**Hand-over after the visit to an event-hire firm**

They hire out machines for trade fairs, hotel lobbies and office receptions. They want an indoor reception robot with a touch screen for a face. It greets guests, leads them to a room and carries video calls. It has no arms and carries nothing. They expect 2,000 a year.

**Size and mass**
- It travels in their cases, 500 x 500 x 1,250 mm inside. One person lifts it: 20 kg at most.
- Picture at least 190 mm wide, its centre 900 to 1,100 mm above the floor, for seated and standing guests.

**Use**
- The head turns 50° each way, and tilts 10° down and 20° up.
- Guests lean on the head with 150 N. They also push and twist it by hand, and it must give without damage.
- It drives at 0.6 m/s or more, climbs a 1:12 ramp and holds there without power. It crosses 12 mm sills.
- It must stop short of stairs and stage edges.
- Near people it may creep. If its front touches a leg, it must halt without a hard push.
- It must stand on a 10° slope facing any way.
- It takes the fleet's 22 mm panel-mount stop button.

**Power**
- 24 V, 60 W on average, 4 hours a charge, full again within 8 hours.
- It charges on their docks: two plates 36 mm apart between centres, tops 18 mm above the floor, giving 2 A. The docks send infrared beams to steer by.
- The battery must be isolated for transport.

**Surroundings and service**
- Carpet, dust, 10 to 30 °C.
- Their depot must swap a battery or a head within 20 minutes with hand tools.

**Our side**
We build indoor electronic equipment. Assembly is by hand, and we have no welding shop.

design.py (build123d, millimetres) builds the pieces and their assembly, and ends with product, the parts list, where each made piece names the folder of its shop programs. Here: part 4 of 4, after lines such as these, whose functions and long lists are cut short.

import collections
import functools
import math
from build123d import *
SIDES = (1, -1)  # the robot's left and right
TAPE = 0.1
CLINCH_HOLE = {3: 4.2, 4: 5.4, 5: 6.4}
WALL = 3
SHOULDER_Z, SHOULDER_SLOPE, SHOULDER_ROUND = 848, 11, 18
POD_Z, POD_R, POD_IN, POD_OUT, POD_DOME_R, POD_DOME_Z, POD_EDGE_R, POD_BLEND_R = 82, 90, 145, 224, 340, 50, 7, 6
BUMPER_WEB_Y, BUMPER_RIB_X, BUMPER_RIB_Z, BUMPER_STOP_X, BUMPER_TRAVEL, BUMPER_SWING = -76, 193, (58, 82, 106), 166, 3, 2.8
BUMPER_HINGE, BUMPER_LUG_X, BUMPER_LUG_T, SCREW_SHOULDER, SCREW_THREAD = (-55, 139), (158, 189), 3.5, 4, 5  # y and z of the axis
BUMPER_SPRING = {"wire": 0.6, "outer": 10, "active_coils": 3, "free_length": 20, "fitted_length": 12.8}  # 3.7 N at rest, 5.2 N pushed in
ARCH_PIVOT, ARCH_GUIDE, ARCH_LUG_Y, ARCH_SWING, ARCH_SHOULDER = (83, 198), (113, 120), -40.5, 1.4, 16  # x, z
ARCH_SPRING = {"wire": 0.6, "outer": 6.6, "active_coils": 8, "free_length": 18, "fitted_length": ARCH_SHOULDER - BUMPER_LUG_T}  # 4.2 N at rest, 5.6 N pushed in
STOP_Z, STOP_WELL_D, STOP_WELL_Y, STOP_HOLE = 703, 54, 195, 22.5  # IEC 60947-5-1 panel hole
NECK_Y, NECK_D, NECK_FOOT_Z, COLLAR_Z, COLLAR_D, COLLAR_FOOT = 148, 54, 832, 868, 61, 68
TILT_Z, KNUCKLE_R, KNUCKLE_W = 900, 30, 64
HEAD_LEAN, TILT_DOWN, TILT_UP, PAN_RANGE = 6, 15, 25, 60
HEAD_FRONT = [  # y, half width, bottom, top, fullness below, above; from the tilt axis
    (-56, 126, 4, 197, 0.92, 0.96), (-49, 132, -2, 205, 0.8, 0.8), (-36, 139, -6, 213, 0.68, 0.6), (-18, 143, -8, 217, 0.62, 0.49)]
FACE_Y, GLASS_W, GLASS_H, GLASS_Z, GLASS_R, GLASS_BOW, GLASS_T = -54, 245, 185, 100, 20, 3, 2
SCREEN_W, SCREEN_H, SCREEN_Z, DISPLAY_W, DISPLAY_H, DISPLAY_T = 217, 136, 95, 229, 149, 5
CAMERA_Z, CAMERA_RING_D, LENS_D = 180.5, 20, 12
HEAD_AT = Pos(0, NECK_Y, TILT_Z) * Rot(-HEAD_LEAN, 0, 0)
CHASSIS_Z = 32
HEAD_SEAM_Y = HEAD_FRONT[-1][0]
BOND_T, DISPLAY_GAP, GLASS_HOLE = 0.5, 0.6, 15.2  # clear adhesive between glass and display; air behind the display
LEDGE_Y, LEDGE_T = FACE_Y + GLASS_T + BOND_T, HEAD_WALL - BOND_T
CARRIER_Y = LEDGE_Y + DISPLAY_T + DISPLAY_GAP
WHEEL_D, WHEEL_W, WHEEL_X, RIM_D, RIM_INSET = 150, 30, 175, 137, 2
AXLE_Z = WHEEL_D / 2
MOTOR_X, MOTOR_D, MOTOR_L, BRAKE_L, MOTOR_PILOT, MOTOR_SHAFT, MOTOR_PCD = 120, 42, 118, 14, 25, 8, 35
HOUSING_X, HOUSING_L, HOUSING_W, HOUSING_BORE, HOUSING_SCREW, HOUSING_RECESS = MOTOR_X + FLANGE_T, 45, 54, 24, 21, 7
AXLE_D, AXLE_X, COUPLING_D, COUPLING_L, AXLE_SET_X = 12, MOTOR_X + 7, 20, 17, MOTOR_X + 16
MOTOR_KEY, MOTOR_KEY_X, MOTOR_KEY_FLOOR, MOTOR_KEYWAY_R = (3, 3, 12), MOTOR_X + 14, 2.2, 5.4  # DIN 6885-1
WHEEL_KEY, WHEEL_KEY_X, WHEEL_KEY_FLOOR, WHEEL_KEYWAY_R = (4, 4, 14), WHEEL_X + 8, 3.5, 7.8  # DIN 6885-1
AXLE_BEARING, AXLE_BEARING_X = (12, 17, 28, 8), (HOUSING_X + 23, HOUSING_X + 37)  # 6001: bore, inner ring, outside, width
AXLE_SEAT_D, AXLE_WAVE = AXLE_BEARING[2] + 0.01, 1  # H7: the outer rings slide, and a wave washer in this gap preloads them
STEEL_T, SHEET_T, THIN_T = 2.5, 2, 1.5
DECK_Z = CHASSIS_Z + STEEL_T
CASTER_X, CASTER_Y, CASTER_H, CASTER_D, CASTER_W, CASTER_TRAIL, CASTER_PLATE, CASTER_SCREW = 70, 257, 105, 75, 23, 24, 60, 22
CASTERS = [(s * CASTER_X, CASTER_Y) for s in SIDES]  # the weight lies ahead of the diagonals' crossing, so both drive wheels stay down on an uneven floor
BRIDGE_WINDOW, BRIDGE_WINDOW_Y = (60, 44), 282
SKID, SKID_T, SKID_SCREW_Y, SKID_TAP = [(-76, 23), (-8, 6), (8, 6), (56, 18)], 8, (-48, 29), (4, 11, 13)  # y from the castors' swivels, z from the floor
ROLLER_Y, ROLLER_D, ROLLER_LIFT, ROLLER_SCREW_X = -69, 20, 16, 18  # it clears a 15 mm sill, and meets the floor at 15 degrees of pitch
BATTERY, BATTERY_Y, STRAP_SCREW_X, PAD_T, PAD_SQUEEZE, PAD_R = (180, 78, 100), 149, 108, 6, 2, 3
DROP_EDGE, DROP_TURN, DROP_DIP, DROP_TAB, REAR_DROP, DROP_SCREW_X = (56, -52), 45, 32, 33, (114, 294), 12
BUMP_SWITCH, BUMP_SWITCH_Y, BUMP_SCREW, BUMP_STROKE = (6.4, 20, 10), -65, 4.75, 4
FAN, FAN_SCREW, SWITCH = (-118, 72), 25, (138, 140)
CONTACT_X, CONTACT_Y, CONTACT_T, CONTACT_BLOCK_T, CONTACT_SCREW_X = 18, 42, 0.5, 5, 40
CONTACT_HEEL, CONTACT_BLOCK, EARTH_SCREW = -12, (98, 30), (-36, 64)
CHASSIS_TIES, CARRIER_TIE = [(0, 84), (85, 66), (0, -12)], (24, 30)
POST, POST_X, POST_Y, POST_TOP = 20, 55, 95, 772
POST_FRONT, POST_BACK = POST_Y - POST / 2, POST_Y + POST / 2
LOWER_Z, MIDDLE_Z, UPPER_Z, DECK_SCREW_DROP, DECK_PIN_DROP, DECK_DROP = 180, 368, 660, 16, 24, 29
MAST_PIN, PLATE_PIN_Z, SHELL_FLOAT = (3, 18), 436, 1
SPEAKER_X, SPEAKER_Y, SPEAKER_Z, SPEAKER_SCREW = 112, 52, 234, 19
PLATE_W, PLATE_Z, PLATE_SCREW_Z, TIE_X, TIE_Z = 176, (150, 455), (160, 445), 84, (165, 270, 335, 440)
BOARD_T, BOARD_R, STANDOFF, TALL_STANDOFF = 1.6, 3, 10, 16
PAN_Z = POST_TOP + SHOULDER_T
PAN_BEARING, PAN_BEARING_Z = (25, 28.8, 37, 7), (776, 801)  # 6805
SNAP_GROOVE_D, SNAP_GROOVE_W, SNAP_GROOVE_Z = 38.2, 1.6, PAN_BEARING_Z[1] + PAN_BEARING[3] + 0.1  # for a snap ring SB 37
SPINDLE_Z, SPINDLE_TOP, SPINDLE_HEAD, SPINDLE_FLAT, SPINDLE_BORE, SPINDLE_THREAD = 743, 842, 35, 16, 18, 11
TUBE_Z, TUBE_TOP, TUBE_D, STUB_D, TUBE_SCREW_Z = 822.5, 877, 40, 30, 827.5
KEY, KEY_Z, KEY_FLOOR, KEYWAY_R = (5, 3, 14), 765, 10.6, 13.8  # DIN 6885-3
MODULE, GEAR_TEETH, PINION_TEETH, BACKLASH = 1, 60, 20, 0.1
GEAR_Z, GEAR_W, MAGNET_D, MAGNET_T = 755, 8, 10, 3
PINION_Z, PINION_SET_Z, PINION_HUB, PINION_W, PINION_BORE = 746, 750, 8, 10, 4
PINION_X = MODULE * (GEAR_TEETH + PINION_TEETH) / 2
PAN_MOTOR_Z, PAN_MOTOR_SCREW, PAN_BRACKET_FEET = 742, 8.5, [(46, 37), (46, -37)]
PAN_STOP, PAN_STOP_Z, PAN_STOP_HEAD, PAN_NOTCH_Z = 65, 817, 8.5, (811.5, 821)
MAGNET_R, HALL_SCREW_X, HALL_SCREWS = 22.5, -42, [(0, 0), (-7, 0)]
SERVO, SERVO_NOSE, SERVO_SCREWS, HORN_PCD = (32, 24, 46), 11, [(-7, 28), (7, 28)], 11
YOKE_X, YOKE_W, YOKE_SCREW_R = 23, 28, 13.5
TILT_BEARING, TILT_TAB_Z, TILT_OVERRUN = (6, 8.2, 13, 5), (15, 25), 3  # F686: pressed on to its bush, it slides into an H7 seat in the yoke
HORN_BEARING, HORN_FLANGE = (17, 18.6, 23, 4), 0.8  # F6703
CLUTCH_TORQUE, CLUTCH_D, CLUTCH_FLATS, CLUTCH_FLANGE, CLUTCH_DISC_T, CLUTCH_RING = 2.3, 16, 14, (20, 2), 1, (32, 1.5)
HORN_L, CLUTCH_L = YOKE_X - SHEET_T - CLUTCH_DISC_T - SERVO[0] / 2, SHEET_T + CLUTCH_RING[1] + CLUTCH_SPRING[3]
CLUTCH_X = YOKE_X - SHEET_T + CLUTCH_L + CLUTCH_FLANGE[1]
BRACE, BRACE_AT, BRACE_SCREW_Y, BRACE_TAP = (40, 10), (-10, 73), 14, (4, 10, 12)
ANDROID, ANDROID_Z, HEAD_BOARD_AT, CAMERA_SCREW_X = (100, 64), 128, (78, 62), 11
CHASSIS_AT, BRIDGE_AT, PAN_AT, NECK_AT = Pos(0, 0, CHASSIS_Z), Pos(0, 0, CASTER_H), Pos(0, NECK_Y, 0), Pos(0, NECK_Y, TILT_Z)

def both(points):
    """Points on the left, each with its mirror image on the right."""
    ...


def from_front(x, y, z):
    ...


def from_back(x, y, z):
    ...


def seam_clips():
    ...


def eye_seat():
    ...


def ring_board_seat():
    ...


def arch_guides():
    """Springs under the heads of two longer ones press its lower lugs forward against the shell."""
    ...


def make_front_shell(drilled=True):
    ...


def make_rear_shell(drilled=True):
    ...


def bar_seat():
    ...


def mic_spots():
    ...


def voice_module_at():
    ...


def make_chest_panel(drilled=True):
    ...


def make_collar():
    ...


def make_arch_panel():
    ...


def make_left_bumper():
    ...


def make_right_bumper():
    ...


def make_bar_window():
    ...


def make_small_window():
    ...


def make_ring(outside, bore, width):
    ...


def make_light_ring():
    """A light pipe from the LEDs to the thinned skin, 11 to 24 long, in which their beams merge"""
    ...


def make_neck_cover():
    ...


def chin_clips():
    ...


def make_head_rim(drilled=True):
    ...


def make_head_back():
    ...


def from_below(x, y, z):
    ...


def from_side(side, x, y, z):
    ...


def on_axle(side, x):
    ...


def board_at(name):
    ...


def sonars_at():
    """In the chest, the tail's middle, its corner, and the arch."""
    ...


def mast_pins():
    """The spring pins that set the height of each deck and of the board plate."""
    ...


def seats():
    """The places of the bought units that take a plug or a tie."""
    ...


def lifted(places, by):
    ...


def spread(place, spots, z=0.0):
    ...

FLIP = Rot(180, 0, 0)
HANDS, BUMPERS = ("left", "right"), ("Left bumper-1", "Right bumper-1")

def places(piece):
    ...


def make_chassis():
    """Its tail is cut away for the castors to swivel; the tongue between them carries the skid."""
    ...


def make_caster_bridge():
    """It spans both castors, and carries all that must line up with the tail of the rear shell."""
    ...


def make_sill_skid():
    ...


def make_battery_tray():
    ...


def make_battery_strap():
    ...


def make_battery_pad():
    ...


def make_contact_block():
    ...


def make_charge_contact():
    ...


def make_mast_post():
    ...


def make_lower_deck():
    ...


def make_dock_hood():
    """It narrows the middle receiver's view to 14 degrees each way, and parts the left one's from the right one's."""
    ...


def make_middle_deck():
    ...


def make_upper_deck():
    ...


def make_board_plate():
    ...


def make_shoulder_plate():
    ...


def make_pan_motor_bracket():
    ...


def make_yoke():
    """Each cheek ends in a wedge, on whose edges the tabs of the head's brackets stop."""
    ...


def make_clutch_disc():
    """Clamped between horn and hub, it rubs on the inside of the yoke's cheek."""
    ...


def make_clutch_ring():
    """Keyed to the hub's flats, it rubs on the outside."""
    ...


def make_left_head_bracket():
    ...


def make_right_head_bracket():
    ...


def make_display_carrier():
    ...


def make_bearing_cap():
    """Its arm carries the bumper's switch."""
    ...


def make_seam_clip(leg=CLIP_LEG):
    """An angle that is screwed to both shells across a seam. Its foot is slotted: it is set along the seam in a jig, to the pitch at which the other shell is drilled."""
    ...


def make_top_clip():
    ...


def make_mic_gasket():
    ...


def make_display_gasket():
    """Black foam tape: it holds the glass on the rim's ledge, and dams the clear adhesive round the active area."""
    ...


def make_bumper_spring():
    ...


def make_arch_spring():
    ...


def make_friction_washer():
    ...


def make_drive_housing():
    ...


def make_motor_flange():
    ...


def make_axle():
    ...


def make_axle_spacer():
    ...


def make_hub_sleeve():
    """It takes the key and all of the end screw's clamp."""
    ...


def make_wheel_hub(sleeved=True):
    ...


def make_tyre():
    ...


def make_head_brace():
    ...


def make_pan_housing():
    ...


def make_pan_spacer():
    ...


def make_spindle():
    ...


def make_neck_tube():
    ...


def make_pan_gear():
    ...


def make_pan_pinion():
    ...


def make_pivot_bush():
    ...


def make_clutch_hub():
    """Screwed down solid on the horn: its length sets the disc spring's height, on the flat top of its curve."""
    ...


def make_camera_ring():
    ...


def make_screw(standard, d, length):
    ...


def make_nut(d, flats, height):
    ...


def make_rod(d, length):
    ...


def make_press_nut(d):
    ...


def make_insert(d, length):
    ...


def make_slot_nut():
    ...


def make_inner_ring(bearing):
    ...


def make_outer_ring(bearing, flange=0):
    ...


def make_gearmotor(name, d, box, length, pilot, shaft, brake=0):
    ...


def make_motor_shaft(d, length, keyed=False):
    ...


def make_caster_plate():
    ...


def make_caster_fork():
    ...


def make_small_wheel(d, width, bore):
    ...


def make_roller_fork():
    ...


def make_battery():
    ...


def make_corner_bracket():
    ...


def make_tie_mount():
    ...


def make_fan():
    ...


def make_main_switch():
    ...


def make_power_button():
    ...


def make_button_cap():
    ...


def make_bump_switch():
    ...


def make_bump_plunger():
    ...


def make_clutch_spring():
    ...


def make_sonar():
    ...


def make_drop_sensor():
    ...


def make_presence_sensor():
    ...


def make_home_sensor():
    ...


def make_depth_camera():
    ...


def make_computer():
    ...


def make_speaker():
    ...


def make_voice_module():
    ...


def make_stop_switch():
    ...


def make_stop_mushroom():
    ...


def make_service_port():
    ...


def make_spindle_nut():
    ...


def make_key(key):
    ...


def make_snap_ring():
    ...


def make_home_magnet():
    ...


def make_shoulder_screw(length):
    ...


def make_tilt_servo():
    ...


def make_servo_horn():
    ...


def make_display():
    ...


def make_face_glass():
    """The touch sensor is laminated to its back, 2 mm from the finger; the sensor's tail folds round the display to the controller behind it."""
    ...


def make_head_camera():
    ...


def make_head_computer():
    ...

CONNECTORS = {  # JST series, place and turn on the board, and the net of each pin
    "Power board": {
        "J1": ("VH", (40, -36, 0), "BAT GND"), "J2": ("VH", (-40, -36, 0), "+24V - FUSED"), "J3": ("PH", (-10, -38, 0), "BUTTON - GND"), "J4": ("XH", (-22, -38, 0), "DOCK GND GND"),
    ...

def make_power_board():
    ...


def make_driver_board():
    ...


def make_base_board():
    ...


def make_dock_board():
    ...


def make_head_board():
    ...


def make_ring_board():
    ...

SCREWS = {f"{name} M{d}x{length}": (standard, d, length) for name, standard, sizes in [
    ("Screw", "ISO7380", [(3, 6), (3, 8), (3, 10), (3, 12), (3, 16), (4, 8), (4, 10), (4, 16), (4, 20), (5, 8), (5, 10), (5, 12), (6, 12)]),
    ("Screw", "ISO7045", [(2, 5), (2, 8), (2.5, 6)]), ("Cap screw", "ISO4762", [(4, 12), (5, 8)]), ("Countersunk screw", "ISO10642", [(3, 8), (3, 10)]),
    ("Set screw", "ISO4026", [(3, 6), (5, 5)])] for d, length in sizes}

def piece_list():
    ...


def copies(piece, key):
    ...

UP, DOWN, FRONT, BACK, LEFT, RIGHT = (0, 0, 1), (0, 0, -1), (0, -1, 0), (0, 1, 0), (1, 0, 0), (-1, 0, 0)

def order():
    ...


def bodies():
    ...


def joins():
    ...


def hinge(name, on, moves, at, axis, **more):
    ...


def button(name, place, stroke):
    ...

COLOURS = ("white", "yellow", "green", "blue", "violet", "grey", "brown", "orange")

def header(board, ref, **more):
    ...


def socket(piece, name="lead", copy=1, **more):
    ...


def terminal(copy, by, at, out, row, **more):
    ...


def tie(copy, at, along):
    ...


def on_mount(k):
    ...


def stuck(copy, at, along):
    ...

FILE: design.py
def by_window(side):
    return stuck("Caster bridge-1", (side * 8, BRIDGE_WINDOW_Y - BRIDGE_WINDOW[1] / 2 - 10, CASTER_H + STEEL_T + 2.2), BACK)


def over_caster(side):
    return stuck("Caster bridge-1", (side * CASTER_X, CASTER_Y - 7, CASTER_H + STEEL_T + 2.2), LEFT)


def on_plate(side, k):
    return tie("Board plate-1", (side * TIE_X, POST_BACK + SHEET_T + 3.5, TIE_Z[k]), UP)


def on_post(side, face, *heights):
    """Ties round a post, each named by its height; tape where the board plate is in a tie's way."""
    out, back = {"outside": (12.5, -5), "inside": (-12.5, -5), "behind": (0, 13.5)}[face]
    return {f"z{z}": (stuck if PLATE_Z[0] < z < PLATE_Z[1] else tie)(f"Mast post-{SIDES.index(side) + 1}", (side * (POST_X + out), POST_Y + back, z), UP) for z in heights}


def in_head(*points):
    return [(HEAD_AT * Pos(p)).position for p in points]


def harness(name, after, ends, holds, runs, *groups, **more):
    """A group of wires is: a board's end, its pins, the far end, the wire, its amps; and the far pins, unless they count from 1."""
    wires = []
    for start, pins, end, size, amps, *far in groups:
        nets = CONNECTORS[ends[start]["board"].removesuffix("-1")][ends[start]["ref"]][2].split()
        for pin_a, pin_b in zip(pins, far[0] if far else range(1, len(pins) + 1)):
            net = nets[pin_a - 1]
            colour = "black" if net == "GND" else "red" if net[0] == "+" or len(pins) < 3 and amps > 1 else COLOURS[pin_a % len(COLOURS)]
            wires.append([net, f"{start}.{pin_a}", f"{end}.{pin_b}", f"{size} {colour}", amps])
    return {"name": name, "after": after, "ends": ends, "holds": holds, "runs": runs, "wires": wires, **more}


def pins(first, last):
    return range(first, last + 1)


def covered(cover, *via):
    return {"via": via, "cover": cover}


def motor_cable(side):
    k, way = SIDES.index(side) + 1, lambda *points: [(side * x, y, z) for x, y, z in points]
    return harness(
        f"{('Left', 'Right')[k - 1]} motor cable", "@strap", {"driver": header("Driver", f"J{k + 2}", keyed="by length"), "motor": socket("Drive motor", copy=k, keyed="by length")},
        on_post(side, "outside", 255, 130),
        [covered("braid", "driver", 150, *way((65, 146, 300), (98, 125, 294), (90, 98, 278)), "z255", 130, "z130", 148, *way((68, 76, 112), (50, 52, 114), (22, 20, 128)), "motor")],
        ("driver", (1, 2), "motor", "AWG22", 1.5), ("driver", pins(3, 6), "motor", "AWG26", 0.02, pins(3, 6)), ("driver", (7, 8), "motor", "AWG26", 0.17, (7, 8)))


def supply_leads():
    studs = {f"stud{k}": terminal(f"Screw M4x16-{k}", "ring M4", (x, y, CHASSIS_Z + 3.2), BACK, UP) for k, (x, y) in enumerate(both([(CONTACT_X, CONTACT_Y)]), 1)}
    earth = terminal(copies("Screw M4x8", "earth")[0], "ring M4", (*EARTH_SCREW, DECK_Z), LEFT, UP)
    plate_foot = lambda x, along: stuck("Board plate-1", (x, POST_BACK + SHEET_T + 2.6, PLATE_Z[0] + 6), along)
    return [
        harness("Battery lead", "@strap", {"power": header("Power", "J1"), "pack": socket("Battery", after="@head")}, {},
                [["power", 80, (-48, 162, 181), "pack"]], ("power", (1, 2), "pack", "AWG16 silicone", 5)),
        harness("Switch lead", "@strap", {"power": header("Power", "J2"), "switch": terminal("Main switch-1", "spade 4.8", (*SWITCH, CHASSIS_Z + 17), UP, LEFT, pitch=7)},
                {"plate": plate_foot(72, (1, 0, -2))},
                [covered("twisted", "power", 85, (50, 152, 178), (64, 130, 168), "plate", 135, (100, 118, 122), (134, 136, 100), "switch")], ("power", (1, 3), "switch", "AWG16 silicone", 5)),
        harness("Thermistor lead", "@strap", {"power": header("Power", "J11"), "pack": socket("Battery", "thermistor")}, {},
                [covered("twisted", "power", 90, (-6, 158, 177), "pack")], ("power", (1, 4), "pack", "AWG26", 0.01)),
        harness("Button lead", "@boards", {"power": header("Power", "J3"), "button": socket("Power button")},
                {"plate": plate_foot(-30, LEFT), "bridge": on_mount(2), "caster": over_caster(-1), "window": by_window(-1)},
                [covered("twisted", "power", 85, (2, 142, 170), (-6, 118, 157), "plate", 150, (-70, 116, 150), (-108, 140, 132), "bridge",
                         100, (-109, 238, 113), "caster", 95, (-36, 244, 114), (-20, 226, 114), "window", 105, (-6, 272, 100), (-1, 286, 68), "button")], ("power", (1, 3), "button", "AWG26", 0.01)),
        harness("Dock lead", "@strap", {"power": header("Power", "J4", keyed="by length"), "earth": earth, **studs},
                {"post": tie("Mast post-1", (POST_X - 12, POST_Y + 5, 115), UP), "floor": tie("Chassis-1", (*CHASSIS_TIES[0], DECK_Z + 2), BACK)},
                [covered("twisted", "power", 100, (22, 142, 166), (34, 116, 143), "post", 110, (34, 101, 76), (4, 102, 50), "floor"), ["floor", 42, "stud1"], ["floor", 42, "stud2"],
                 ["floor", 36, "earth"]],
                ("power", [1], "stud1", "AWG22", 2), ("power", [2], "stud2", "AWG22", 2), ("power", [3], "earth", "AWG22", 0.1)),
        harness("Fan lead", "@strap", {"power": header("Power", "J5"), "fan": terminal("Fan-1", "lead", (FAN[0] + 14, FAN[1] + 30, DECK_Z + 10), BACK, LEFT)}, {"plate": on_plate(-1, 0)},
                [covered("twisted", "power", 75, (-70, 138, 188), (-83, 120, 183), "plate", 140, (-102, 120, 80), "fan")], ("power", (1, 2), "fan", "AWG26", 0.1)),
        harness("Computer lead", "@strap", {"power": header("Power", "J6"), "computer": socket("Computer", "supply")}, {},
                [covered("bonded", "power", 145, (-75, 146, 204), (-100, 115, 204), (-99, 75, 203), "computer")], ("power", (1, 3), "computer", "AWG22", 1.3)),
        harness("Drive supply", "@strap", {"power": header("Power", "J9"), "driver": header("Driver", "J1")}, {},
                [["power", 54, (0, 152, 268), "driver"]], ("power", (1, 4), "driver", "AWG18 silicone", 3, (1, 4)), ("power", (2, 3), "driver", "AWG22 silicone", 0.34, (2, 3))),
        harness("Driver link", "@strap", {"base": header("Base", "J2"), "driver": header("Driver", "J2")}, {},
                [["base", 65, (0, 148, 337), "driver"]], ("base", pins(1, 10), "driver", "AWG26", 0.04))]


def floor_loom():
    ends = {"drops": header("Base", "J3"), "sonars": header("Base", "J4"), "beams": header("Base", "J5"), "serial": header("Base", "J6"), "front": header("Base", "J10"),
            "dock": header("Dock", "J1"), "computer": socket("Computer", "serial"),
            **{f"{end}{k}": socket(piece, copy=k, keyed="by length")
               for end, piece, numbers in (("drop", "Drop sensor", (1, 2, 3, 4)), ("sonar", "Sonar", (2, 3, 4)), ("bump", "Bump switch", (1, 2, 3, 4))) for k in numbers}}
    under, over = LOWER_Z - 2, LOWER_Z + SHEET_T + 1.5
    holds = {"high": on_plate(1, 2), "middle": on_plate(1, 1), "low": on_plate(1, 0), "deck": stuck("Lower deck-1", (58, 30, under), BACK), "across": stuck("Lower deck-1", (0, -10, under + 0.8), LEFT),
             "top": stuck("Lower deck-1", (72, 55, over), BACK), "arch": stuck("Lower deck-1", (52, -30, over), (2, 1, 0)),
             "side": tie("Chassis-1", (*CHASSIS_TIES[1], DECK_Z + 2), BACK), "nose": tie("Chassis-1", (*CHASSIS_TIES[2], DECK_Z + 2), BACK),
             "window": by_window(1), "caster": over_caster(1), "bridge": on_mount(1), "post": tie("Mast post-1", (POST_X + 12.5, POST_Y + 5, 90), UP),
             "wing": stuck("Caster bridge-1", (-CASTER_X, REAR_DROP[1], CASTER_H + STEEL_T + 1.5), LEFT),
             **{f"housing{k}": stuck(f"Drive housing-{k}", (s * (HOUSING_X + 16), -HOUSING_W / 2 - 1.2, 96), LEFT) for k, s in enumerate(SIDES, 1)},
             **{f"floor{k}": stuck("Chassis-1", (s * 70, -28, DECK_Z + 1.2), LEFT) for k, s in enumerate(SIDES, 1)}}
    return harness("Floor loom", "@strap", ends, holds, [
        ["drops", 100, (52, 146, 350), (78, 130, 356), "high"], ["sonars", 80, (72, 142, 364), (83, 122, 358), "high"], ["front", 95, (62, 148, 368), (82, 126, 358), "high"],
        ["beams", 90, (72, 140, 382), (83, 118, 365), "high"], ["serial", 105, (70, 139, 398), (82, 116, 375), "high"],
        covered("spiral", "high", 70, "middle", 110, "low"), covered("twisted", "middle", 135, (99, 112, 238), (96, 72, 208), "computer"),
        covered("sleeve", "middle", 130, (96, 110, 230), (82, 84, 192), "top", 100, (70, -8, 185), "arch", 75, (14, -28, 198), "sonar4"),
        covered("ties", "low", 125, (88, 98, 138), (75, 62, 160), "deck"), ["deck", 115, (40, 6, 162), (8, -22, 142), "dock"], ["deck", 85, (44, 6, 172), (24, -12, 171), "drop1"],
        ["deck", 80, (36, 2, 176), "across", 50, (-20, -14, 174), "drop2"],
        covered("braid", "low", 85, "post", 80, (76, 94, 48), "side", 125, (50, 18, 40), "nose"),
        *(covered("twisted", "nose", 85, (s * 22, -32, 38), f"floor{k}", 125, (s * 98, -26, 56), (s * 110, -27, 102), f"housing{k}", 45, (s * 162, -33, 86), f"bump{k}") for k, s in enumerate(SIDES, 1)),
        *(covered("twisted", "nose", 85, (s * 12, -38, 39), (s * 36, -48, 39), f"bump{k}") for k, s in enumerate(SIDES, 3)),
        covered("braid", "post", 150, (82, 100, 68), (106, 114, 82), (114, 152, 110), "bridge"),
        ["bridge", 135, (110, 250, 126), (108, 280, 144), "drop3"], covered("sleeve", "bridge", 100, (108, 238, 114), "caster", 100, (38, 244, 115), (20, 224, 115), "window"),
        ["window", 85, (6, 274, 102), (1, 296, 91), "sonar2"], ["window", 110, (-4, 274, 104), (-30, 291, 93), (-50, 295, 91), "sonar3"],
        ["window", 105, (-4, 276, 114), (-40, 293, 112), "wing", 80, (-92, 292, 124), (-104, 290, 142), "drop4"]],
        *(("drops", pins(3 * k - 2, 3 * k), f"drop{k}", "AWG26", 0.02) for k in (1, 2, 3, 4)), ("sonars", pins(1, 4), "sonar2", "AWG26", 0.02),
        ("sonars", pins(5, 8), "sonar3", "AWG26", 0.02), ("front", pins(1, 4), "sonar4", "AWG26", 0.02), *(("front", (2 * k + 3, 2 * k + 4), f"bump{k}", "AWG26", 0.01) for k in (1, 2, 3, 4)),
        ("beams", pins(1, 5), "dock", "AWG26", 0.01), ("serial", pins(1, 3), "computer", "AWG26", 0.01))


def left_mast_loom():
    ends = {"chest": header("Base", "J7"), "neck": header("Base", "J8"), "sonar": socket("Sonar"), "presence": socket("Presence sensor"), "home": socket("Home sensor"),
            "motor": socket("Pan motor"), "ring": header("Ring", "J1", after="@front")}
    holds = {**on_post(1, "behind", 485, 560, 625, 700), **on_post(1, "inside", 440), "deck": stuck("Middle deck-1", (50, 60, MIDDLE_Z + SHEET_T + 2), BACK),
             "across": stuck("Shoulder plate-1", (0, 111, POST_TOP - 1.6), LEFT)}
    return harness("Left mast loom", "@pan unit", ends, holds, [
        ["chest", 110, (16, 146, 438), (48, 120, 464), "z485"], ["neck", 95, (42, 145, 438), (54, 122, 462), "z485"], covered("spiral", "z485", 80, "z560", 70, "z625", 80, "z700"),
        covered("sleeve", "z485", 115, (40, 112, 505), (32, 92, 475), "z440", 85, (46, 80, 390), "deck", 90, (25, 30, 384), "sonar"),
        covered("sleeve", "z560", 145, (38, 110, 588), (10, 58, 598), "presence"),
        ["z625", 80, (50, 122, 646), (41, 144, 652), "motor"], covered("twisted", "z700", 100, (35, 110, 724), (6, 92, 730), "ring"),
        covered("sleeve", "z700", 110, (42, 110, 750), "across", 105, (-36, 114, 752), (-50, 134, 738), "home")],
        ("chest", pins(1, 4), "sonar", "AWG26", 0.02), ("chest", pins(5, 7), "presence", "AWG26", 0.01), ("neck", pins(1, 6), "motor", "AWG26", 0.3),
        ("neck", pins(7, 9), "home", "AWG26", 0.01), ("neck", (10, 11), "ring", "AWG26", 0.07))


def neck_plug(out, mate, **more):
    """The plug pair behind the right post, at which the head parts from the body."""
    return {"by": "Micro-Fit 2x3", "at": (-POST_X, POST_BACK + 7, 630), "out": out, "row": LEFT, "mates": f"{mate}.plug", **more}


def twisted_pair(start, end, nets, first, far):
    cores = [[net, str(first + k), str(far + k), colour, 0.05] for k, (net, colour) in enumerate(zip(nets.split(), ("white", "green")))]
    return {"kind": "2x0.08 twisted pair, silicone", "d": 1.9, "from": start, "to": end, "cores": cores}


def right_mast_loom():
    ends = {"power": header("Power", "J8"), "relay": header("Power", "J7"), "sense": header("Power", "J12"), "base": header("Base", "J1"), "watch": header("Base", "J11"),
            "neck": header("Base", "J9"), "button": socket("Stop switch"), "plug": neck_plug(DOWN, "Neck loom")}
    holds = {"low": on_plate(-1, 1), "middle": on_plate(-1, 2), "high": on_plate(-1, 3), **on_post(-1, "behind", 500, 580)}
    return harness("Right mast loom", "@pan unit", ends, holds, [
        ["power", 85, (-68, 144, 240), (-83, 124, 247), "low"], ["relay", 95, (-70, 142, 221), (-84, 118, 242), "low"], ["sense", 100, (-56, 146, 252), (-82, 126, 248), "low"],
        covered("spiral", "low", 70, "middle"), ["middle", 85, (-83, 122, 360), (-72, 143, 367), "base"], ["middle", 95, (-83, 118, 368), (-72, 141, 387), "watch"],
        covered("sleeve", "middle", 110, "high", 75, (-70, 112, 470), "z500"), ["neck", 110, (-42, 146, 440), (-54, 118, 472), "z500"], covered("spiral", "z500", 85, "z580"), ["z580", 44, "plug"],
        covered("sleeve", "z580", 195, (-35, 140, 610), (-5, 155, 640), (5, 138, 685), "button")],
        ("power", pins(1, 4), "base", "AWG22", 1.4), ("power", pins(5, 7), "base", "AWG26", 0.01, pins(5, 7)), ("sense", pins(1, 7), "watch", "AWG26", 0.01),
        ("relay", pins(1, 4), "button", "AWG24", 0.02), ("neck", pins(1, 3), "plug", "AWG24", 1.8), ("neck", [4], "plug", "AWG26", 0.05, [4]),
        cables=[twisted_pair("neck", "plug", "CANH CANL", 5, 5)])


def neck_loom():
    """It is laid before the neck's covers go on. It takes the pan's turn as twist in the spindle's bore, and the tilt in a bow before the servo."""
    fitted = {"after": "@head"}
    ends = {"head": header("Head", "J1"), "usb": header("Head", "J4"), "voice": socket("Voice module", "usb", **fitted), "plug": neck_plug(UP, "Right mast loom", **fitted)}
    holds = {**on_post(-1, "behind", 670, 735), "shoulder": stuck("Shoulder plate-1", (-64, 122, POST_TOP - 1.5), BACK)}
    holds = {name: hold | fitted for name, hold in holds.items()} | {"carrier": on_mount(3)}
    bore = [(-35, 122, 702), *((0, NECK_Y, z) for z in (SPINDLE_Z - 5, 810, TUBE_TOP - 8)), *in_head((0, -8, -16), (0, -18, -4), (0, -20, 14), (8, -36, 28))]
    return harness("Neck loom", "Head computer-1", ends, holds, [
        ["plug", 34, "z670"], covered("braid", "z670", 340, *bore, "carrier"),
        covered("sleeve", "z670", 125, (-62, 114, 653), (-72, 122, 668), (-60, 112, 715), "z735", 52, (-60, 108, 760), "shoulder", 105, (-74, 160, 776), (-64, 166, 805), "voice"),
        ["carrier", 80, *in_head((44, -30, 33), (48, -8, 46)), "head"], ["carrier", 85, *in_head((46, -26, 27), (62, -8, 32)), "usb"]],
        ("head", pins(1, 3), "plug", "AWG24 silicone", 1.8), ("usb", [5], "plug", "AWG28 silicone", 0.05, [4]), ("usb", (1, 4), "voice", "AWG28 silicone", 0.5, (1, 4)),
        cables=[twisted_pair("usb", "plug", "CANH CANL", 6, 5), twisted_pair("usb", "voice", "USB_DM USB_DP", 2, 2)])


def mast_cables():
    usb = lambda a, b: [{"kind": "USB cable", "d": 3.5, "from": a, "to": b, "amps": 0.5}]
    speakers = {f"speaker{k}": socket("Speaker", copy=k) for k in (1, 2)}
    pairs = [[f"SPEAKER{k}_{pole}", f"voice.{2 * k - 2 + n}", f"speaker{k}.{n}", f"AWG24 {colour}", 0.5] for k in (1, 2) for n, pole, colour in ((1, "P", "red"), (2, "N", "black"))]
    return [
        harness("Speaker loom", "@front", {"voice": socket("Voice module", "speakers"), **speakers},
                {**on_post(-1, "outside", 715, 570, 470, 330), "deck": stuck("Middle deck-1", (0, POST_FRONT - 4, MIDDLE_Z - 20), LEFT),
                 "post": stuck("Mast post-1", (POST_X + 7, POST_FRONT - 1.6, 330), (2, 0, -1))},
                [covered("sleeve", "voice", 145, (-82, 142, 782), (-74, 104, 748), "z715", 150, "z570", 105, "z470", 145, "z330"),
                 covered("twisted", "z330", 110, (-85, 80, 302), (-112, 56, 286), "speaker2"),
                 covered("twisted", "z330", 115, (-66, 78, 310), (-35, 72, 335), "deck", 75, "post", 110, (92, 70, 318), (108, 52, 292), "speaker1")], wires=pairs),
        harness("Depth camera cable", "@strap", {"camera": socket("Depth camera", "usb"), "computer": socket("Computer", "usb 1")},
                {**on_post(-1, "inside", 610, 500, 400, 295), "deck": stuck("Lower deck-1", (4 - SPEAKER_X, SPEAKER_Y - 10, 215), BACK)},
                [["camera", 110, (-10, 120, 668), (-34, 108, 642), "z610", 115, "z500", 105, "z400", 110, "z295", 140, (-52, 74, 262), (-100, 72, 232), "deck", 56, (-106, 14, 205), "computer"]],
                cables=usb("camera", "computer")),
        harness("Service cable", "@head", {"port": socket("Service port"), "computer": socket("Computer", "usb 2")},
                {**on_post(1, "outside", 690, 580, 470, 330), "shoulder": stuck("Shoulder plate-1", (62, 176, PAN_Z + 2), (1, -1, 0)),
                 "deck": stuck("Lower deck-1", (SPEAKER_X - 4, SPEAKER_Y - 10, 215), BACK)},
                [["port", 120, (14, 198, 826), (34, 194, 800), "shoulder", 138, (74, 150, 768), (72, 104, 728), "z690", 115, "z580", 115, "z470", 145, "z330", 150,
                  (76, 76, 282), (102, 72, 232), "deck", 56, (106, 14, 205), "computer"]], cables=usb("port", "computer"))]


def head_leads():
    computer = lambda name: {"computer": socket("Head computer", name)}
    camera = [[net, f"computer.{k}", f"camera.{k}", f"AWG28 {colour}", 0.15] for k, (net, colour) in enumerate(zip(("+5V", "CAM_DM", "CAM_DP", "GND"), ("red", "white", "green", "black")), 1)]
    touch = [[net, f"computer.{k}", f"display.{k}", f"AWG28 {colour}", 0.02]
             for k, (net, colour) in enumerate(zip("+3V3 GND SCL SDA TOUCH_INT TOUCH_RESET".split(), ("red", "black", *COLOURS)), 1)]
    return [
        harness("Servo lead", "Head computer-1", {"head": header("Head", "J2"), "servo": socket("Tilt servo")}, {},
                [covered("bonded", "head", 120, *in_head((46, 8, 68), (12, 30, 44)), "servo")], ("head", pins(1, 3), "servo", "AWG24", 0.6)),
        harness("Head link", "Head computer-1", {"head": header("Head", "J3"), **computer("link")}, {},
                [covered("twisted", "head", 95, *in_head((72, -3, 96), (46, 1, 122)), "computer")],
                ("head", pins(1, 4), "computer", "AWG24", 1.1), ("head", pins(5, 8), "computer", "AWG28", 0.05, pins(5, 8))),
        harness("Display cable", "@face", {"display": socket("Display"), **computer("display")}, {}, [["display", 80, *in_head((-60, -7, ANDROID_Z)), "computer"]],
                cables=[{"kind": "FFC 30-way 0.5 pitch", "from": "computer", "to": "display", "amps": 0.3}]),
        harness("Touch lead", "@face", {"display": socket("Display", "touch"), **computer("touch")}, {},
                [covered("sleeve", "display", 80, *in_head((-60, -7, SCREEN_Z + 4)), "computer")], wires=touch),
        harness("Camera lead", "Head computer-1", {"camera": socket("Head camera"), **computer("camera")}, {},
                [covered("twisted", "computer", 55, *in_head((0, -9, 167)), "camera")], wires=camera)]


def harnesses():
    return [*supply_leads(), *map(motor_cable, SIDES), floor_loom(), left_mast_loom(), right_mast_loom(), neck_loom(), *mast_cables(), *head_leads()]


if __name__ == "__main__":
    def at(spots, piece):
        return [place * piece for place in spots]

    axles = lambda *xs: [on_axle(s, x) for s in SIDES for x in xs]
    pan = lambda z, x=0, y=0: PAN_AT * Pos(x, y, z)
    pivot = lambda x: from_side(1, x, 0, 0)
    on_tape = Pos(0, 0, TAPE)
    seat = lambda name: seats()[name][0]
    stop = seat("Stop switch")
    caster_axles, roller_axle = [(x, y + CASTER_TRAIL, CASTER_D / 2) for x, y in CASTERS], (0, ROLLER_Y, ROLLER_LIFT + ROLLER_D / 2)
    axle_keys = lambda x, floor: [Pos(s * x, 0, AXLE_Z + floor) * Rot(0, 0, 90) for s in SIDES]
    bumper_springs = [from_front(s * BUMPER_STOP_X, BUMPER_WEB_Y, POD_Z) for s in SIDES]
    arch_springs = lifted(arch_guides(), BUMPER_LUG_T)
    small = {name: make_screw(*row) for name, row in SCREWS.items()} | {f"Press nut M{d}": make_press_nut(d) for d in CLINCH_HOLE}
    small |= {f"Insert M{d}x{length}": make_insert(d, length) for d, length in ((3, 4), (4, 6))}
    small |= {f"Standoff M3x{height}": make_ring(CLINCH_HOLE[3], 3, height) for height in (STANDOFF, TALL_STANDOFF)}
    small |= {"Stud M3x10": make_rod(3, 10), "Slot nut M5": make_slot_nut(), "Nut M4": make_nut(4, 7, 3.2), "Lock nut M3": make_nut(3, 5.5, 4),
              "Shoulder screw M3": make_shoulder_screw(SCREW_SHOULDER), "Bumper screw M3": make_shoulder_screw(WALL + BUMPER_TRAVEL), "Arch screw M3": make_shoulder_screw(ARCH_SHOULDER)}
    every = lambda name: at(places(name), small[name])

    assembly = Compound(children=[
        CHASSIS_AT * make_chassis(),  # Chassis-1
        Location() * make_front_shell(),  # Front shell-1
        Location() * make_rear_shell(),  # Rear shell-1
        Location() * make_chest_panel(),  # Chest panel-1
        Location() * make_arch_panel(),  # Arch panel-1
        *at(arch_springs, make_arch_spring()),  # Arch spring
        Location() * make_left_bumper(),  # Left bumper-1
        Location() * make_right_bumper(),  # Right bumper-1
        *at(bumper_springs, make_bumper_spring()),  # Bumper spring
        *at(seats()["Bump switch"], make_bump_switch()),  # Bump switch
        *at(seats()["Bump switch"], make_bump_plunger()),  # Bump plunger
        *at(seam_clips()[:-2] + [HEAD_AT * p for p in chin_clips()], make_seam_clip()),  # Seam clip
        *at(seam_clips()[-2:], make_top_clip()),  # Top clip
        bar_seat() * on_tape * make_bar_window(),  # Bar window-1
        eye_seat() * on_tape * make_small_window(),  # Small window-1
        ring_board_seat() * make_light_ring(),  # Light ring-1
        pan(SHOULDER_Z) * make_collar(),  # Collar-1
        ring_board_seat() * Pos(0, 0, -BOARD_T) * make_ring_board(),  # Ring board-1
        *at(spread(voice_module_at(), mic_spots()), make_mic_gasket()),  # Mic gasket
        voice_module_at() * make_voice_module(),  # Voice module-1

        stop * make_stop_switch(),  # Stop switch-1
        stop * make_stop_mushroom(),  # Stop mushroom-1
        stop * FLIP * make_ring(49, STOP_HOLE, 1),  # Stop legend-1
        stop * Pos(0, 0, -1 - WALL) * FLIP * make_nut(22, 27, 5),  # Stop nut-1
        seat("Service port") * make_service_port(),  # Service port-1
        *at(axles(HOUSING_X), make_drive_housing()),  # Drive housing
        *at(axles(MOTOR_X), make_motor_flange()),  # Motor flange
        *at(axles(MOTOR_X), make_gearmotor("Drive motor", MOTOR_D, 39, MOTOR_L, MOTOR_PILOT, MOTOR_SHAFT, BRAKE_L)),  # Drive motor
        *at(axles(MOTOR_X), make_motor_shaft(MOTOR_SHAFT, 21, keyed=True)),  # Drive motor shaft
        *at(axle_keys(MOTOR_KEY_X, MOTOR_KEY_FLOOR), make_key(MOTOR_KEY)),  # Motor key
        *at(axle_keys(WHEEL_KEY_X, WHEEL_KEY_FLOOR), make_key(WHEEL_KEY)),  # Wheel key
        *at(axles(AXLE_BEARING_X[0] - AXLE_WAVE), make_ring(27, 21, AXLE_WAVE)),  # Axle wave washer
        *at(axles(AXLE_X), make_axle()),  # Axle
        *at(axles(*AXLE_BEARING_X), make_inner_ring(AXLE_BEARING)),  # Axle bearing inner
        *at(axles(*AXLE_BEARING_X), make_outer_ring(AXLE_BEARING)),  # Axle bearing outer
        *at(axles(*(x + AXLE_BEARING[3] for x in AXLE_BEARING_X)), make_axle_spacer()),  # Axle spacer
        *at([on_axle(1, HOUSING_X + HOUSING_L), on_axle(1, -HOUSING_X - HOUSING_L - SHEET_T)], make_bearing_cap()),  # Bearing cap
        *at(axles(WHEEL_X), make_hub_sleeve()),  # Hub sleeve
        *at(axles(WHEEL_X), make_wheel_hub()),  # Wheel hub
        *at(axles(WHEEL_X), make_tyre()),  # Tyre
        *at(axles(WHEEL_X + WHEEL_W), make_ring(18, 6.4, 1.6)),  # Wheel washer
        BRIDGE_AT * make_caster_bridge(),  # Caster bridge-1
        from_side(1, -SKID_T / 2, CASTER_Y, 0) * make_sill_skid(),  # Sill skid-1
        *at(spread(Pos(), CASTERS, CASTER_H), make_caster_plate()),  # Caster plate
        *at(spread(Pos(), CASTERS, CASTER_H), make_caster_fork()),  # Caster fork
        *at([from_side(1, *p) for p in caster_axles], make_small_wheel(CASTER_D, CASTER_W, 6.1)),  # Caster wheel
        Pos(0, ROLLER_Y, CHASSIS_Z) * make_roller_fork(),  # Roller fork-1
        from_side(1, *roller_axle) * make_small_wheel(ROLLER_D, 12, 4.1),  # Roller-1
        Pos(0, BATTERY_Y, DECK_Z) * make_battery_tray(),  # Battery tray-1
        seat("Battery") * make_battery(),  # Battery-1
        seat("Battery") * make_battery_strap(),  # Battery strap-1
        Pos(0, BATTERY_Y, DECK_Z + THIN_T + BATTERY[2] - PAD_SQUEEZE) * make_battery_pad(),  # Battery pad-1
        Pos(0, CONTACT_Y, CHASSIS_Z - CONTACT_BLOCK_T) * make_contact_block(),  # Contact block-1
        *at(spread(CHASSIS_AT, both([(CONTACT_X, CONTACT_Y)]), -CONTACT_BLOCK_T - CONTACT_T), make_charge_contact()),  # Charge contact
        *at(spread(CHASSIS_AT, both([(CONTACT_X, CONTACT_Y)]), 4), small["Nut M4"]),  # Terminal nut
        seat("Power button") * make_power_button(),  # Power button-1
        seat("Power button") * make_button_cap(),  # Button cap-1
        seat("Power button") * Pos(0, 0, -STEEL_T) * FLIP * make_nut(12, 15, 3),  # Button nut-1
        from_below(*SWITCH, CHASSIS_Z) * make_main_switch(),  # Main switch-1
        Pos(*FAN, DECK_Z) * make_fan(),  # Fan-1
        *at(seats()["Drop sensor"], make_drop_sensor()),  # Drop sensor
        *at(seats()["Tie mount"], make_tie_mount()),  # Tie mount
        *at(sonars_at(), make_sonar()),  # Sonar
        *at(spread(Pos(), both([(POST_X, POST_Y)]), DECK_Z), make_mast_post()),  # Mast post
        *at(mast_pins(), make_ring(MAST_PIN[0], 1.8, MAST_PIN[1])),  # Mast pin
        *at(spread(Pos(), both([(POST_X, POST_FRONT)]), DECK_Z), make_corner_bracket()),  # Corner bracket
        Pos(0, 0, LOWER_Z) * make_lower_deck(),  # Lower deck-1
        Pos(0, 0, MIDDLE_Z) * make_middle_deck(),  # Middle deck-1
        Pos(0, 0, UPPER_Z) * make_upper_deck(),  # Upper deck-1
        from_back(0, POST_BACK, PLATE_Z[0]) * make_board_plate(),  # Board plate-1
        board_at("Power board") * make_power_board(),  # Power board-1
        board_at("Driver board") * make_driver_board(),  # Driver board-1
        board_at("Base board") * make_base_board(),  # Base board-1
        board_at("Dock board") * make_dock_board(),  # Dock board-1
        board_at("Dock board") * Pos(0, 0, BOARD_T) * make_dock_hood(),  # Dock hood-1
        seat("Computer") * make_computer(),  # Computer-1
        *at(seats()["Speaker"], make_speaker()),  # Speaker
        seat("Depth camera") * make_depth_camera(),  # Depth camera-1
        seat("Presence sensor") * make_presence_sensor(),  # Presence sensor-1
        pan(POST_TOP) * make_shoulder_plate(),  # Shoulder plate-1
        pan(PAN_Z) * make_pan_housing(),  # Pan housing-1
        *at(map(pan, PAN_BEARING_Z), make_inner_ring(PAN_BEARING)),  # Pan bearing inner
        *at(map(pan, PAN_BEARING_Z), make_outer_ring(PAN_BEARING)),  # Pan bearing outer
        pan(PAN_BEARING_Z[0] + PAN_BEARING[3]) * make_pan_spacer(),  # Pan spacer-1
        pan(SPINDLE_Z) * make_spindle(),  # Spindle-1
        pan(TUBE_Z) * make_neck_tube(),  # Neck tube-1
        pan(PAN_BEARING_Z[0] - 0.5) * make_ring(29, 25.2, 0.5),  # Wave washer-1
        pan(GEAR_Z) * make_pan_gear(),  # Pan gear-1
        pan(GEAR_Z) * FLIP * make_spindle_nut(),  # Spindle nut-1
        pan(SNAP_GROOVE_Z) * make_snap_ring(),  # Snap ring-1
        from_back(0, NECK_Y + KEY_FLOOR, KEY_Z) * make_key(KEY),  # Key-1
        from_front(0, NECK_Y - SPINDLE_FLAT, PAN_STOP_Z) * make_ring(10, 5.3, 1),  # Stop washer-1
        pan(GEAR_Z + GEAR_W, -MAGNET_R) * make_home_magnet(),  # Home magnet-1
        seat("Home sensor") * make_home_sensor(),  # Home sensor-1
        seat("Pan motor") * make_pan_motor_bracket(),  # Pan motor bracket-1
        seat("Pan motor") * make_gearmotor("Pan motor", 25, 23, 66, 7, PINION_BORE),  # Pan motor-1
        seat("Pan motor") * Rot(0, 0, -90) * make_motor_shaft(PINION_BORE, 16),  # Pan motor shaft-1
        pan(PINION_Z, PINION_X) * Rot(0, 0, -90) * make_pan_pinion(),  # Pan pinion-1
        *at([NECK_AT, NECK_AT * Rot(0, 0, 180)], make_neck_cover()),  # Neck cover
        NECK_AT * make_yoke(),  # Yoke-1
        NECK_AT * pivot(SERVO[0] / 2) * make_servo_horn(),  # Servo horn-1
        NECK_AT * pivot(SERVO[0] / 2 + HORN_L) * make_clutch_disc(),  # Clutch disc-1
        NECK_AT * pivot(YOKE_X) * make_clutch_ring(),  # Clutch ring-1
        NECK_AT * pivot(YOKE_X + CLUTCH_RING[1]) * make_clutch_spring(),  # Clutch spring-1
        NECK_AT * pivot(CLUTCH_X) * FLIP * make_clutch_hub(),  # Clutch hub-1
        NECK_AT * pivot(SERVO[0] / 2 - HORN_FLANGE) * make_inner_ring(HORN_BEARING),  # Horn bearing inner-1
        HEAD_AT * pivot(SERVO[0] / 2 - HORN_FLANGE) * make_outer_ring(HORN_BEARING, HORN_FLANGE),  # Horn bearing outer-1
        NECK_AT * pivot(-YOKE_X - 1) * make_outer_ring(TILT_BEARING, 1),  # Tilt bearing outer-1
        HEAD_AT * pivot(-YOKE_X - 1) * make_inner_ring(TILT_BEARING),  # Tilt bearing inner-1
        HEAD_AT * pivot(-YOKE_X - 2.5) * make_pivot_bush(),  # Pivot bush-1
        HEAD_AT * from_side(-1, SERVO[0] / 2 + SHEET_T, 0, 0) * make_friction_washer(),  # Friction washer-1
        HEAD_AT * Pos(0, *BRACE_AT) * make_head_brace(),  # Head brace-1
        HEAD_AT * make_tilt_servo(),  # Tilt servo-1
        HEAD_AT * make_left_head_bracket(),  # Left head bracket-1
        HEAD_AT * make_right_head_bracket(),  # Right head bracket-1
        HEAD_AT * from_back(0, CARRIER_Y, 0) * make_display_carrier(),  # Display carrier-1
        seat("Display") * make_display(),  # Display-1
        HEAD_AT * from_front(0, LEDGE_Y, GLASS_Z) * make_display_gasket(),  # Display gasket-1
        board_at("Head computer") * make_head_computer(),  # Head computer-1
        board_at("Head board") * make_head_board(),  # Head board-1
        seat("Head camera") * make_head_camera(),  # Head camera-1
        HEAD_AT * make_head_rim(),  # Head rim-1
        HEAD_AT * make_head_back(),  # Head back-1
        HEAD_AT * from_front(0, LEDGE_Y - BOND_T, GLASS_Z) * make_face_glass(),  # Face glass-1
        HEAD_AT * from_back(0, FACE_Y - 1.25, CAMERA_Z) * make_camera_ring(),  # Camera ring-1
        *every("Screw M2x5"),  # Screw M2x5
        *every("Screw M2x8"),  # Screw M2x8
        *every("Screw M2.5x6"),  # Screw M2.5x6
        *every("Screw M3x6"),  # Screw M3x6
        *every("Screw M3x8"),  # Screw M3x8
        *every("Screw M3x10"),  # Screw M3x10
        *every("Screw M3x12"),  # Screw M3x12
        *every("Screw M3x16"),  # Screw M3x16
        *every("Screw M4x8"),  # Screw M4x8
        *every("Screw M4x10"),  # Screw M4x10
        *every("Screw M4x16"),  # Screw M4x16
        *every("Screw M4x20"),  # Screw M4x20
        *every("Screw M5x8"),  # Screw M5x8
        *every("Screw M5x10"),  # Screw M5x10
        *every("Screw M5x12"),  # Screw M5x12
        *every("Screw M6x12"),  # Screw M6x12
        *every("Cap screw M4x12"),  # Cap screw M4x12
        *every("Cap screw M5x8"),  # Cap screw M5x8
        *every("Countersunk screw M3x8"),  # Countersunk screw M3x8
        *every("Countersunk screw M3x10"),  # Countersunk screw M3x10
        *every("Shoulder screw M3"),  # Shoulder screw M3
        *every("Bumper screw M3"),  # Bumper screw M3
        *every("Arch screw M3"),  # Arch screw M3
        *every("Set screw M3x6"),  # Set screw M3x6
        *every("Set screw M5x5"),  # Set screw M5x5
        *every("Press nut M3"),  # Press nut M3
        *every("Press nut M4"),  # Press nut M4
        *every("Press nut M5"),  # Press nut M5
        *every("Insert M3x4"),  # Insert M3x4
        *every("Insert M4x6"),  # Insert M4x6
        *every("Standoff M3x10"),  # Standoff M3x10
        *every("Standoff M3x16"),  # Standoff M3x16
        *every("Stud M3x10"),  # Stud M3x10
        *every("Slot nut M5"),  # Slot nut M5
        *every("Nut M4"),  # Nut M4
        *every("Lock nut M3"),  # Lock nut M3
    ])

    product = {
        "name": "Reception robot with a screen face",
        "yearly": 2000,
        "pieces": piece_list(),
        "bodies": bodies(),
        "joins": joins(),
        "joints": [
            *(hinge(name, "base", name, (s * (WHEEL_X + WHEEL_W / 2), 0, AXLE_Z), LEFT) for name, s in zip(("left wheel", "right wheel"), SIDES)),
            *(hinge(f"{hand} caster swivel", "base", f"{hand} caster fork", (*p, CASTER_H - 8), UP) for hand, p in zip(HANDS, CASTERS)),
            *(hinge(f"{hand} caster wheel", f"{hand} caster fork", f"{hand} caster wheel", p, LEFT) for hand, p in zip(HANDS, caster_axles)),
            *(hinge(f"{hand} bumper", "base", f"{hand} bumper", (s * sum(BUMPER_LUG_X) / 2, *BUMPER_HINGE), LEFT, range=[0, BUMPER_SWING]) for hand, s in zip(HANDS, SIDES)),
            *(button(f"{hand} plunger", p, BUMP_STROKE) for hand, p in zip(HANDS, seats()["Bump switch"])),
            hinge("nose bumper", "base", "nose bumper", (0, ARCH_LUG_Y + BUMPER_LUG_T / 2, ARCH_PIVOT[1]), LEFT, range=[0, ARCH_SWING]),
            *(button(f"{hand} nose plunger", p, BUMP_STROKE) for hand, p in zip(HANDS, seats()["Bump switch"][2:])),
            hinge("roller", "base", "roller", roller_axle, LEFT),
            # the ranges are the controller's; the hard stops lie 5 (pan) and 3 (tilt) degrees further on
            hinge("pan", "base", "neck", (0, NECK_Y, PAN_BEARING_Z[1]), UP, range=[-PAN_RANGE, PAN_RANGE]),
            hinge("pinion", "base", "pinion", (PINION_X, NECK_Y, PAN_MOTOR_Z), UP),
            hinge("tilt", "neck", "head", (0, NECK_Y, TILT_Z), RIGHT, range=[-TILT_DOWN - HEAD_LEAN, TILT_UP - HEAD_LEAN]),
            button("stop button", stop, 4), button("power button", seat("Power button"), 2)],
        "stops": [{"joint": f"{hand} bumper", "at": BUMPER_SWING, "between": [bumper, "Front shell-1"]} for hand, bumper in zip(HANDS, BUMPERS)]
        + [{"joint": "nose bumper", "at": angle, "between": ["Arch panel-1", other]} for angle, other in ((0, "Front shell-1"), (ARCH_SWING, "Chassis-1"))],
        "springs": [{"copy": f"Bumper spring-{k}", "from": ["base", p.position], "to": [f"{hand} bumper", (p * Pos(0, 0, BUMPER_SPRING["fitted_length"])).position]}
                    for k, (hand, p) in enumerate(zip(HANDS, bumper_springs), 1)]
        + [{"copy": f"Arch spring-{k}", "from": ["nose bumper", p.position], "to": ["base", (p * Pos(0, 0, ARCH_SPRING["fitted_length"])).position]} for k, p in enumerate(arch_springs, 1)],
        "followers": [{"joint": f"{hand} plunger", "between": [f"Bump plunger-{k}", f"Bumper screw M3-{k}"], "toward": -1} for k, hand in enumerate(HANDS, 1)]
        + [{"joint": f"{hand} nose plunger", "between": [f"Bump plunger-{k}", "Arch panel-1"], "toward": -1} for k, hand in enumerate(HANDS, 3)],
        "couples": [{"follows": "pinion", "drive": "pan", "ratio": -GEAR_TEETH / PINION_TEETH, "between": ["Pan pinion-1", "Pan gear-1"]}],
        "drives": [
            {"joint": "left wheel", "by": ["Drive motor-1", "Drive motor shaft-1"], "rated": 1.8, "peak": 4, "speed": 540, "brake": True},
            {"joint": "right wheel", "by": ["Drive motor-2", "Drive motor shaft-2"], "rated": 1.8, "peak": 4, "speed": 540, "brake": True},
            {"joint": "pan", "by": ["Pan motor-1", "Pan motor shaft-1"], "rated": 0.5, "peak": 1.5, "speed": 60},
            {"joint": "tilt", "by": ["Servo horn-1", "Tilt servo-1"], "rated": 1.2, "peak": CLUTCH_TORQUE, "speed": 40}],
        "tools": [{"on": "Face glass-1", "at": (HEAD_AT * Pos(0, FACE_Y, SCREEN_Z)).position, "payload_kg": 0}],
        "rolls": {"along": FRONT, "wheels": [[f"{hand} {joint}", f"{piece}-{k}"] for joint, piece in (("wheel", "Tyre"), ("caster wheel", "Caster wheel")) for k, hand in enumerate(HANDS, 1)]},
        "harnesses": harnesses(),
        "order": order(),
        "show": [
            {"move": {"roll": 400}, "seconds": 1.5}, {"light": True, "seconds": 0.3}, {"move": {"pan": 45, "tilt": 18}, "seconds": 1},
            {"move": {"pan": -45}, "seconds": 1.5}, {"move": {"pan": 0, "tilt": -18}, "seconds": 1}, {"move": {"tilt": 0, "roll": 0}, "seconds": 1.2}],
        "spec": {"grams": 18000, "volts": 24, "watts": 60, "run_hours": 4,
                 "loads": [{"on": "Head rim-1", "newtons": 150, "way": DOWN, "at": (HEAD_AT * Pos(0, HEAD_SEAM_Y - 2, HEAD_FRONT[-1][3])).position}]}}  # a hand on the crown
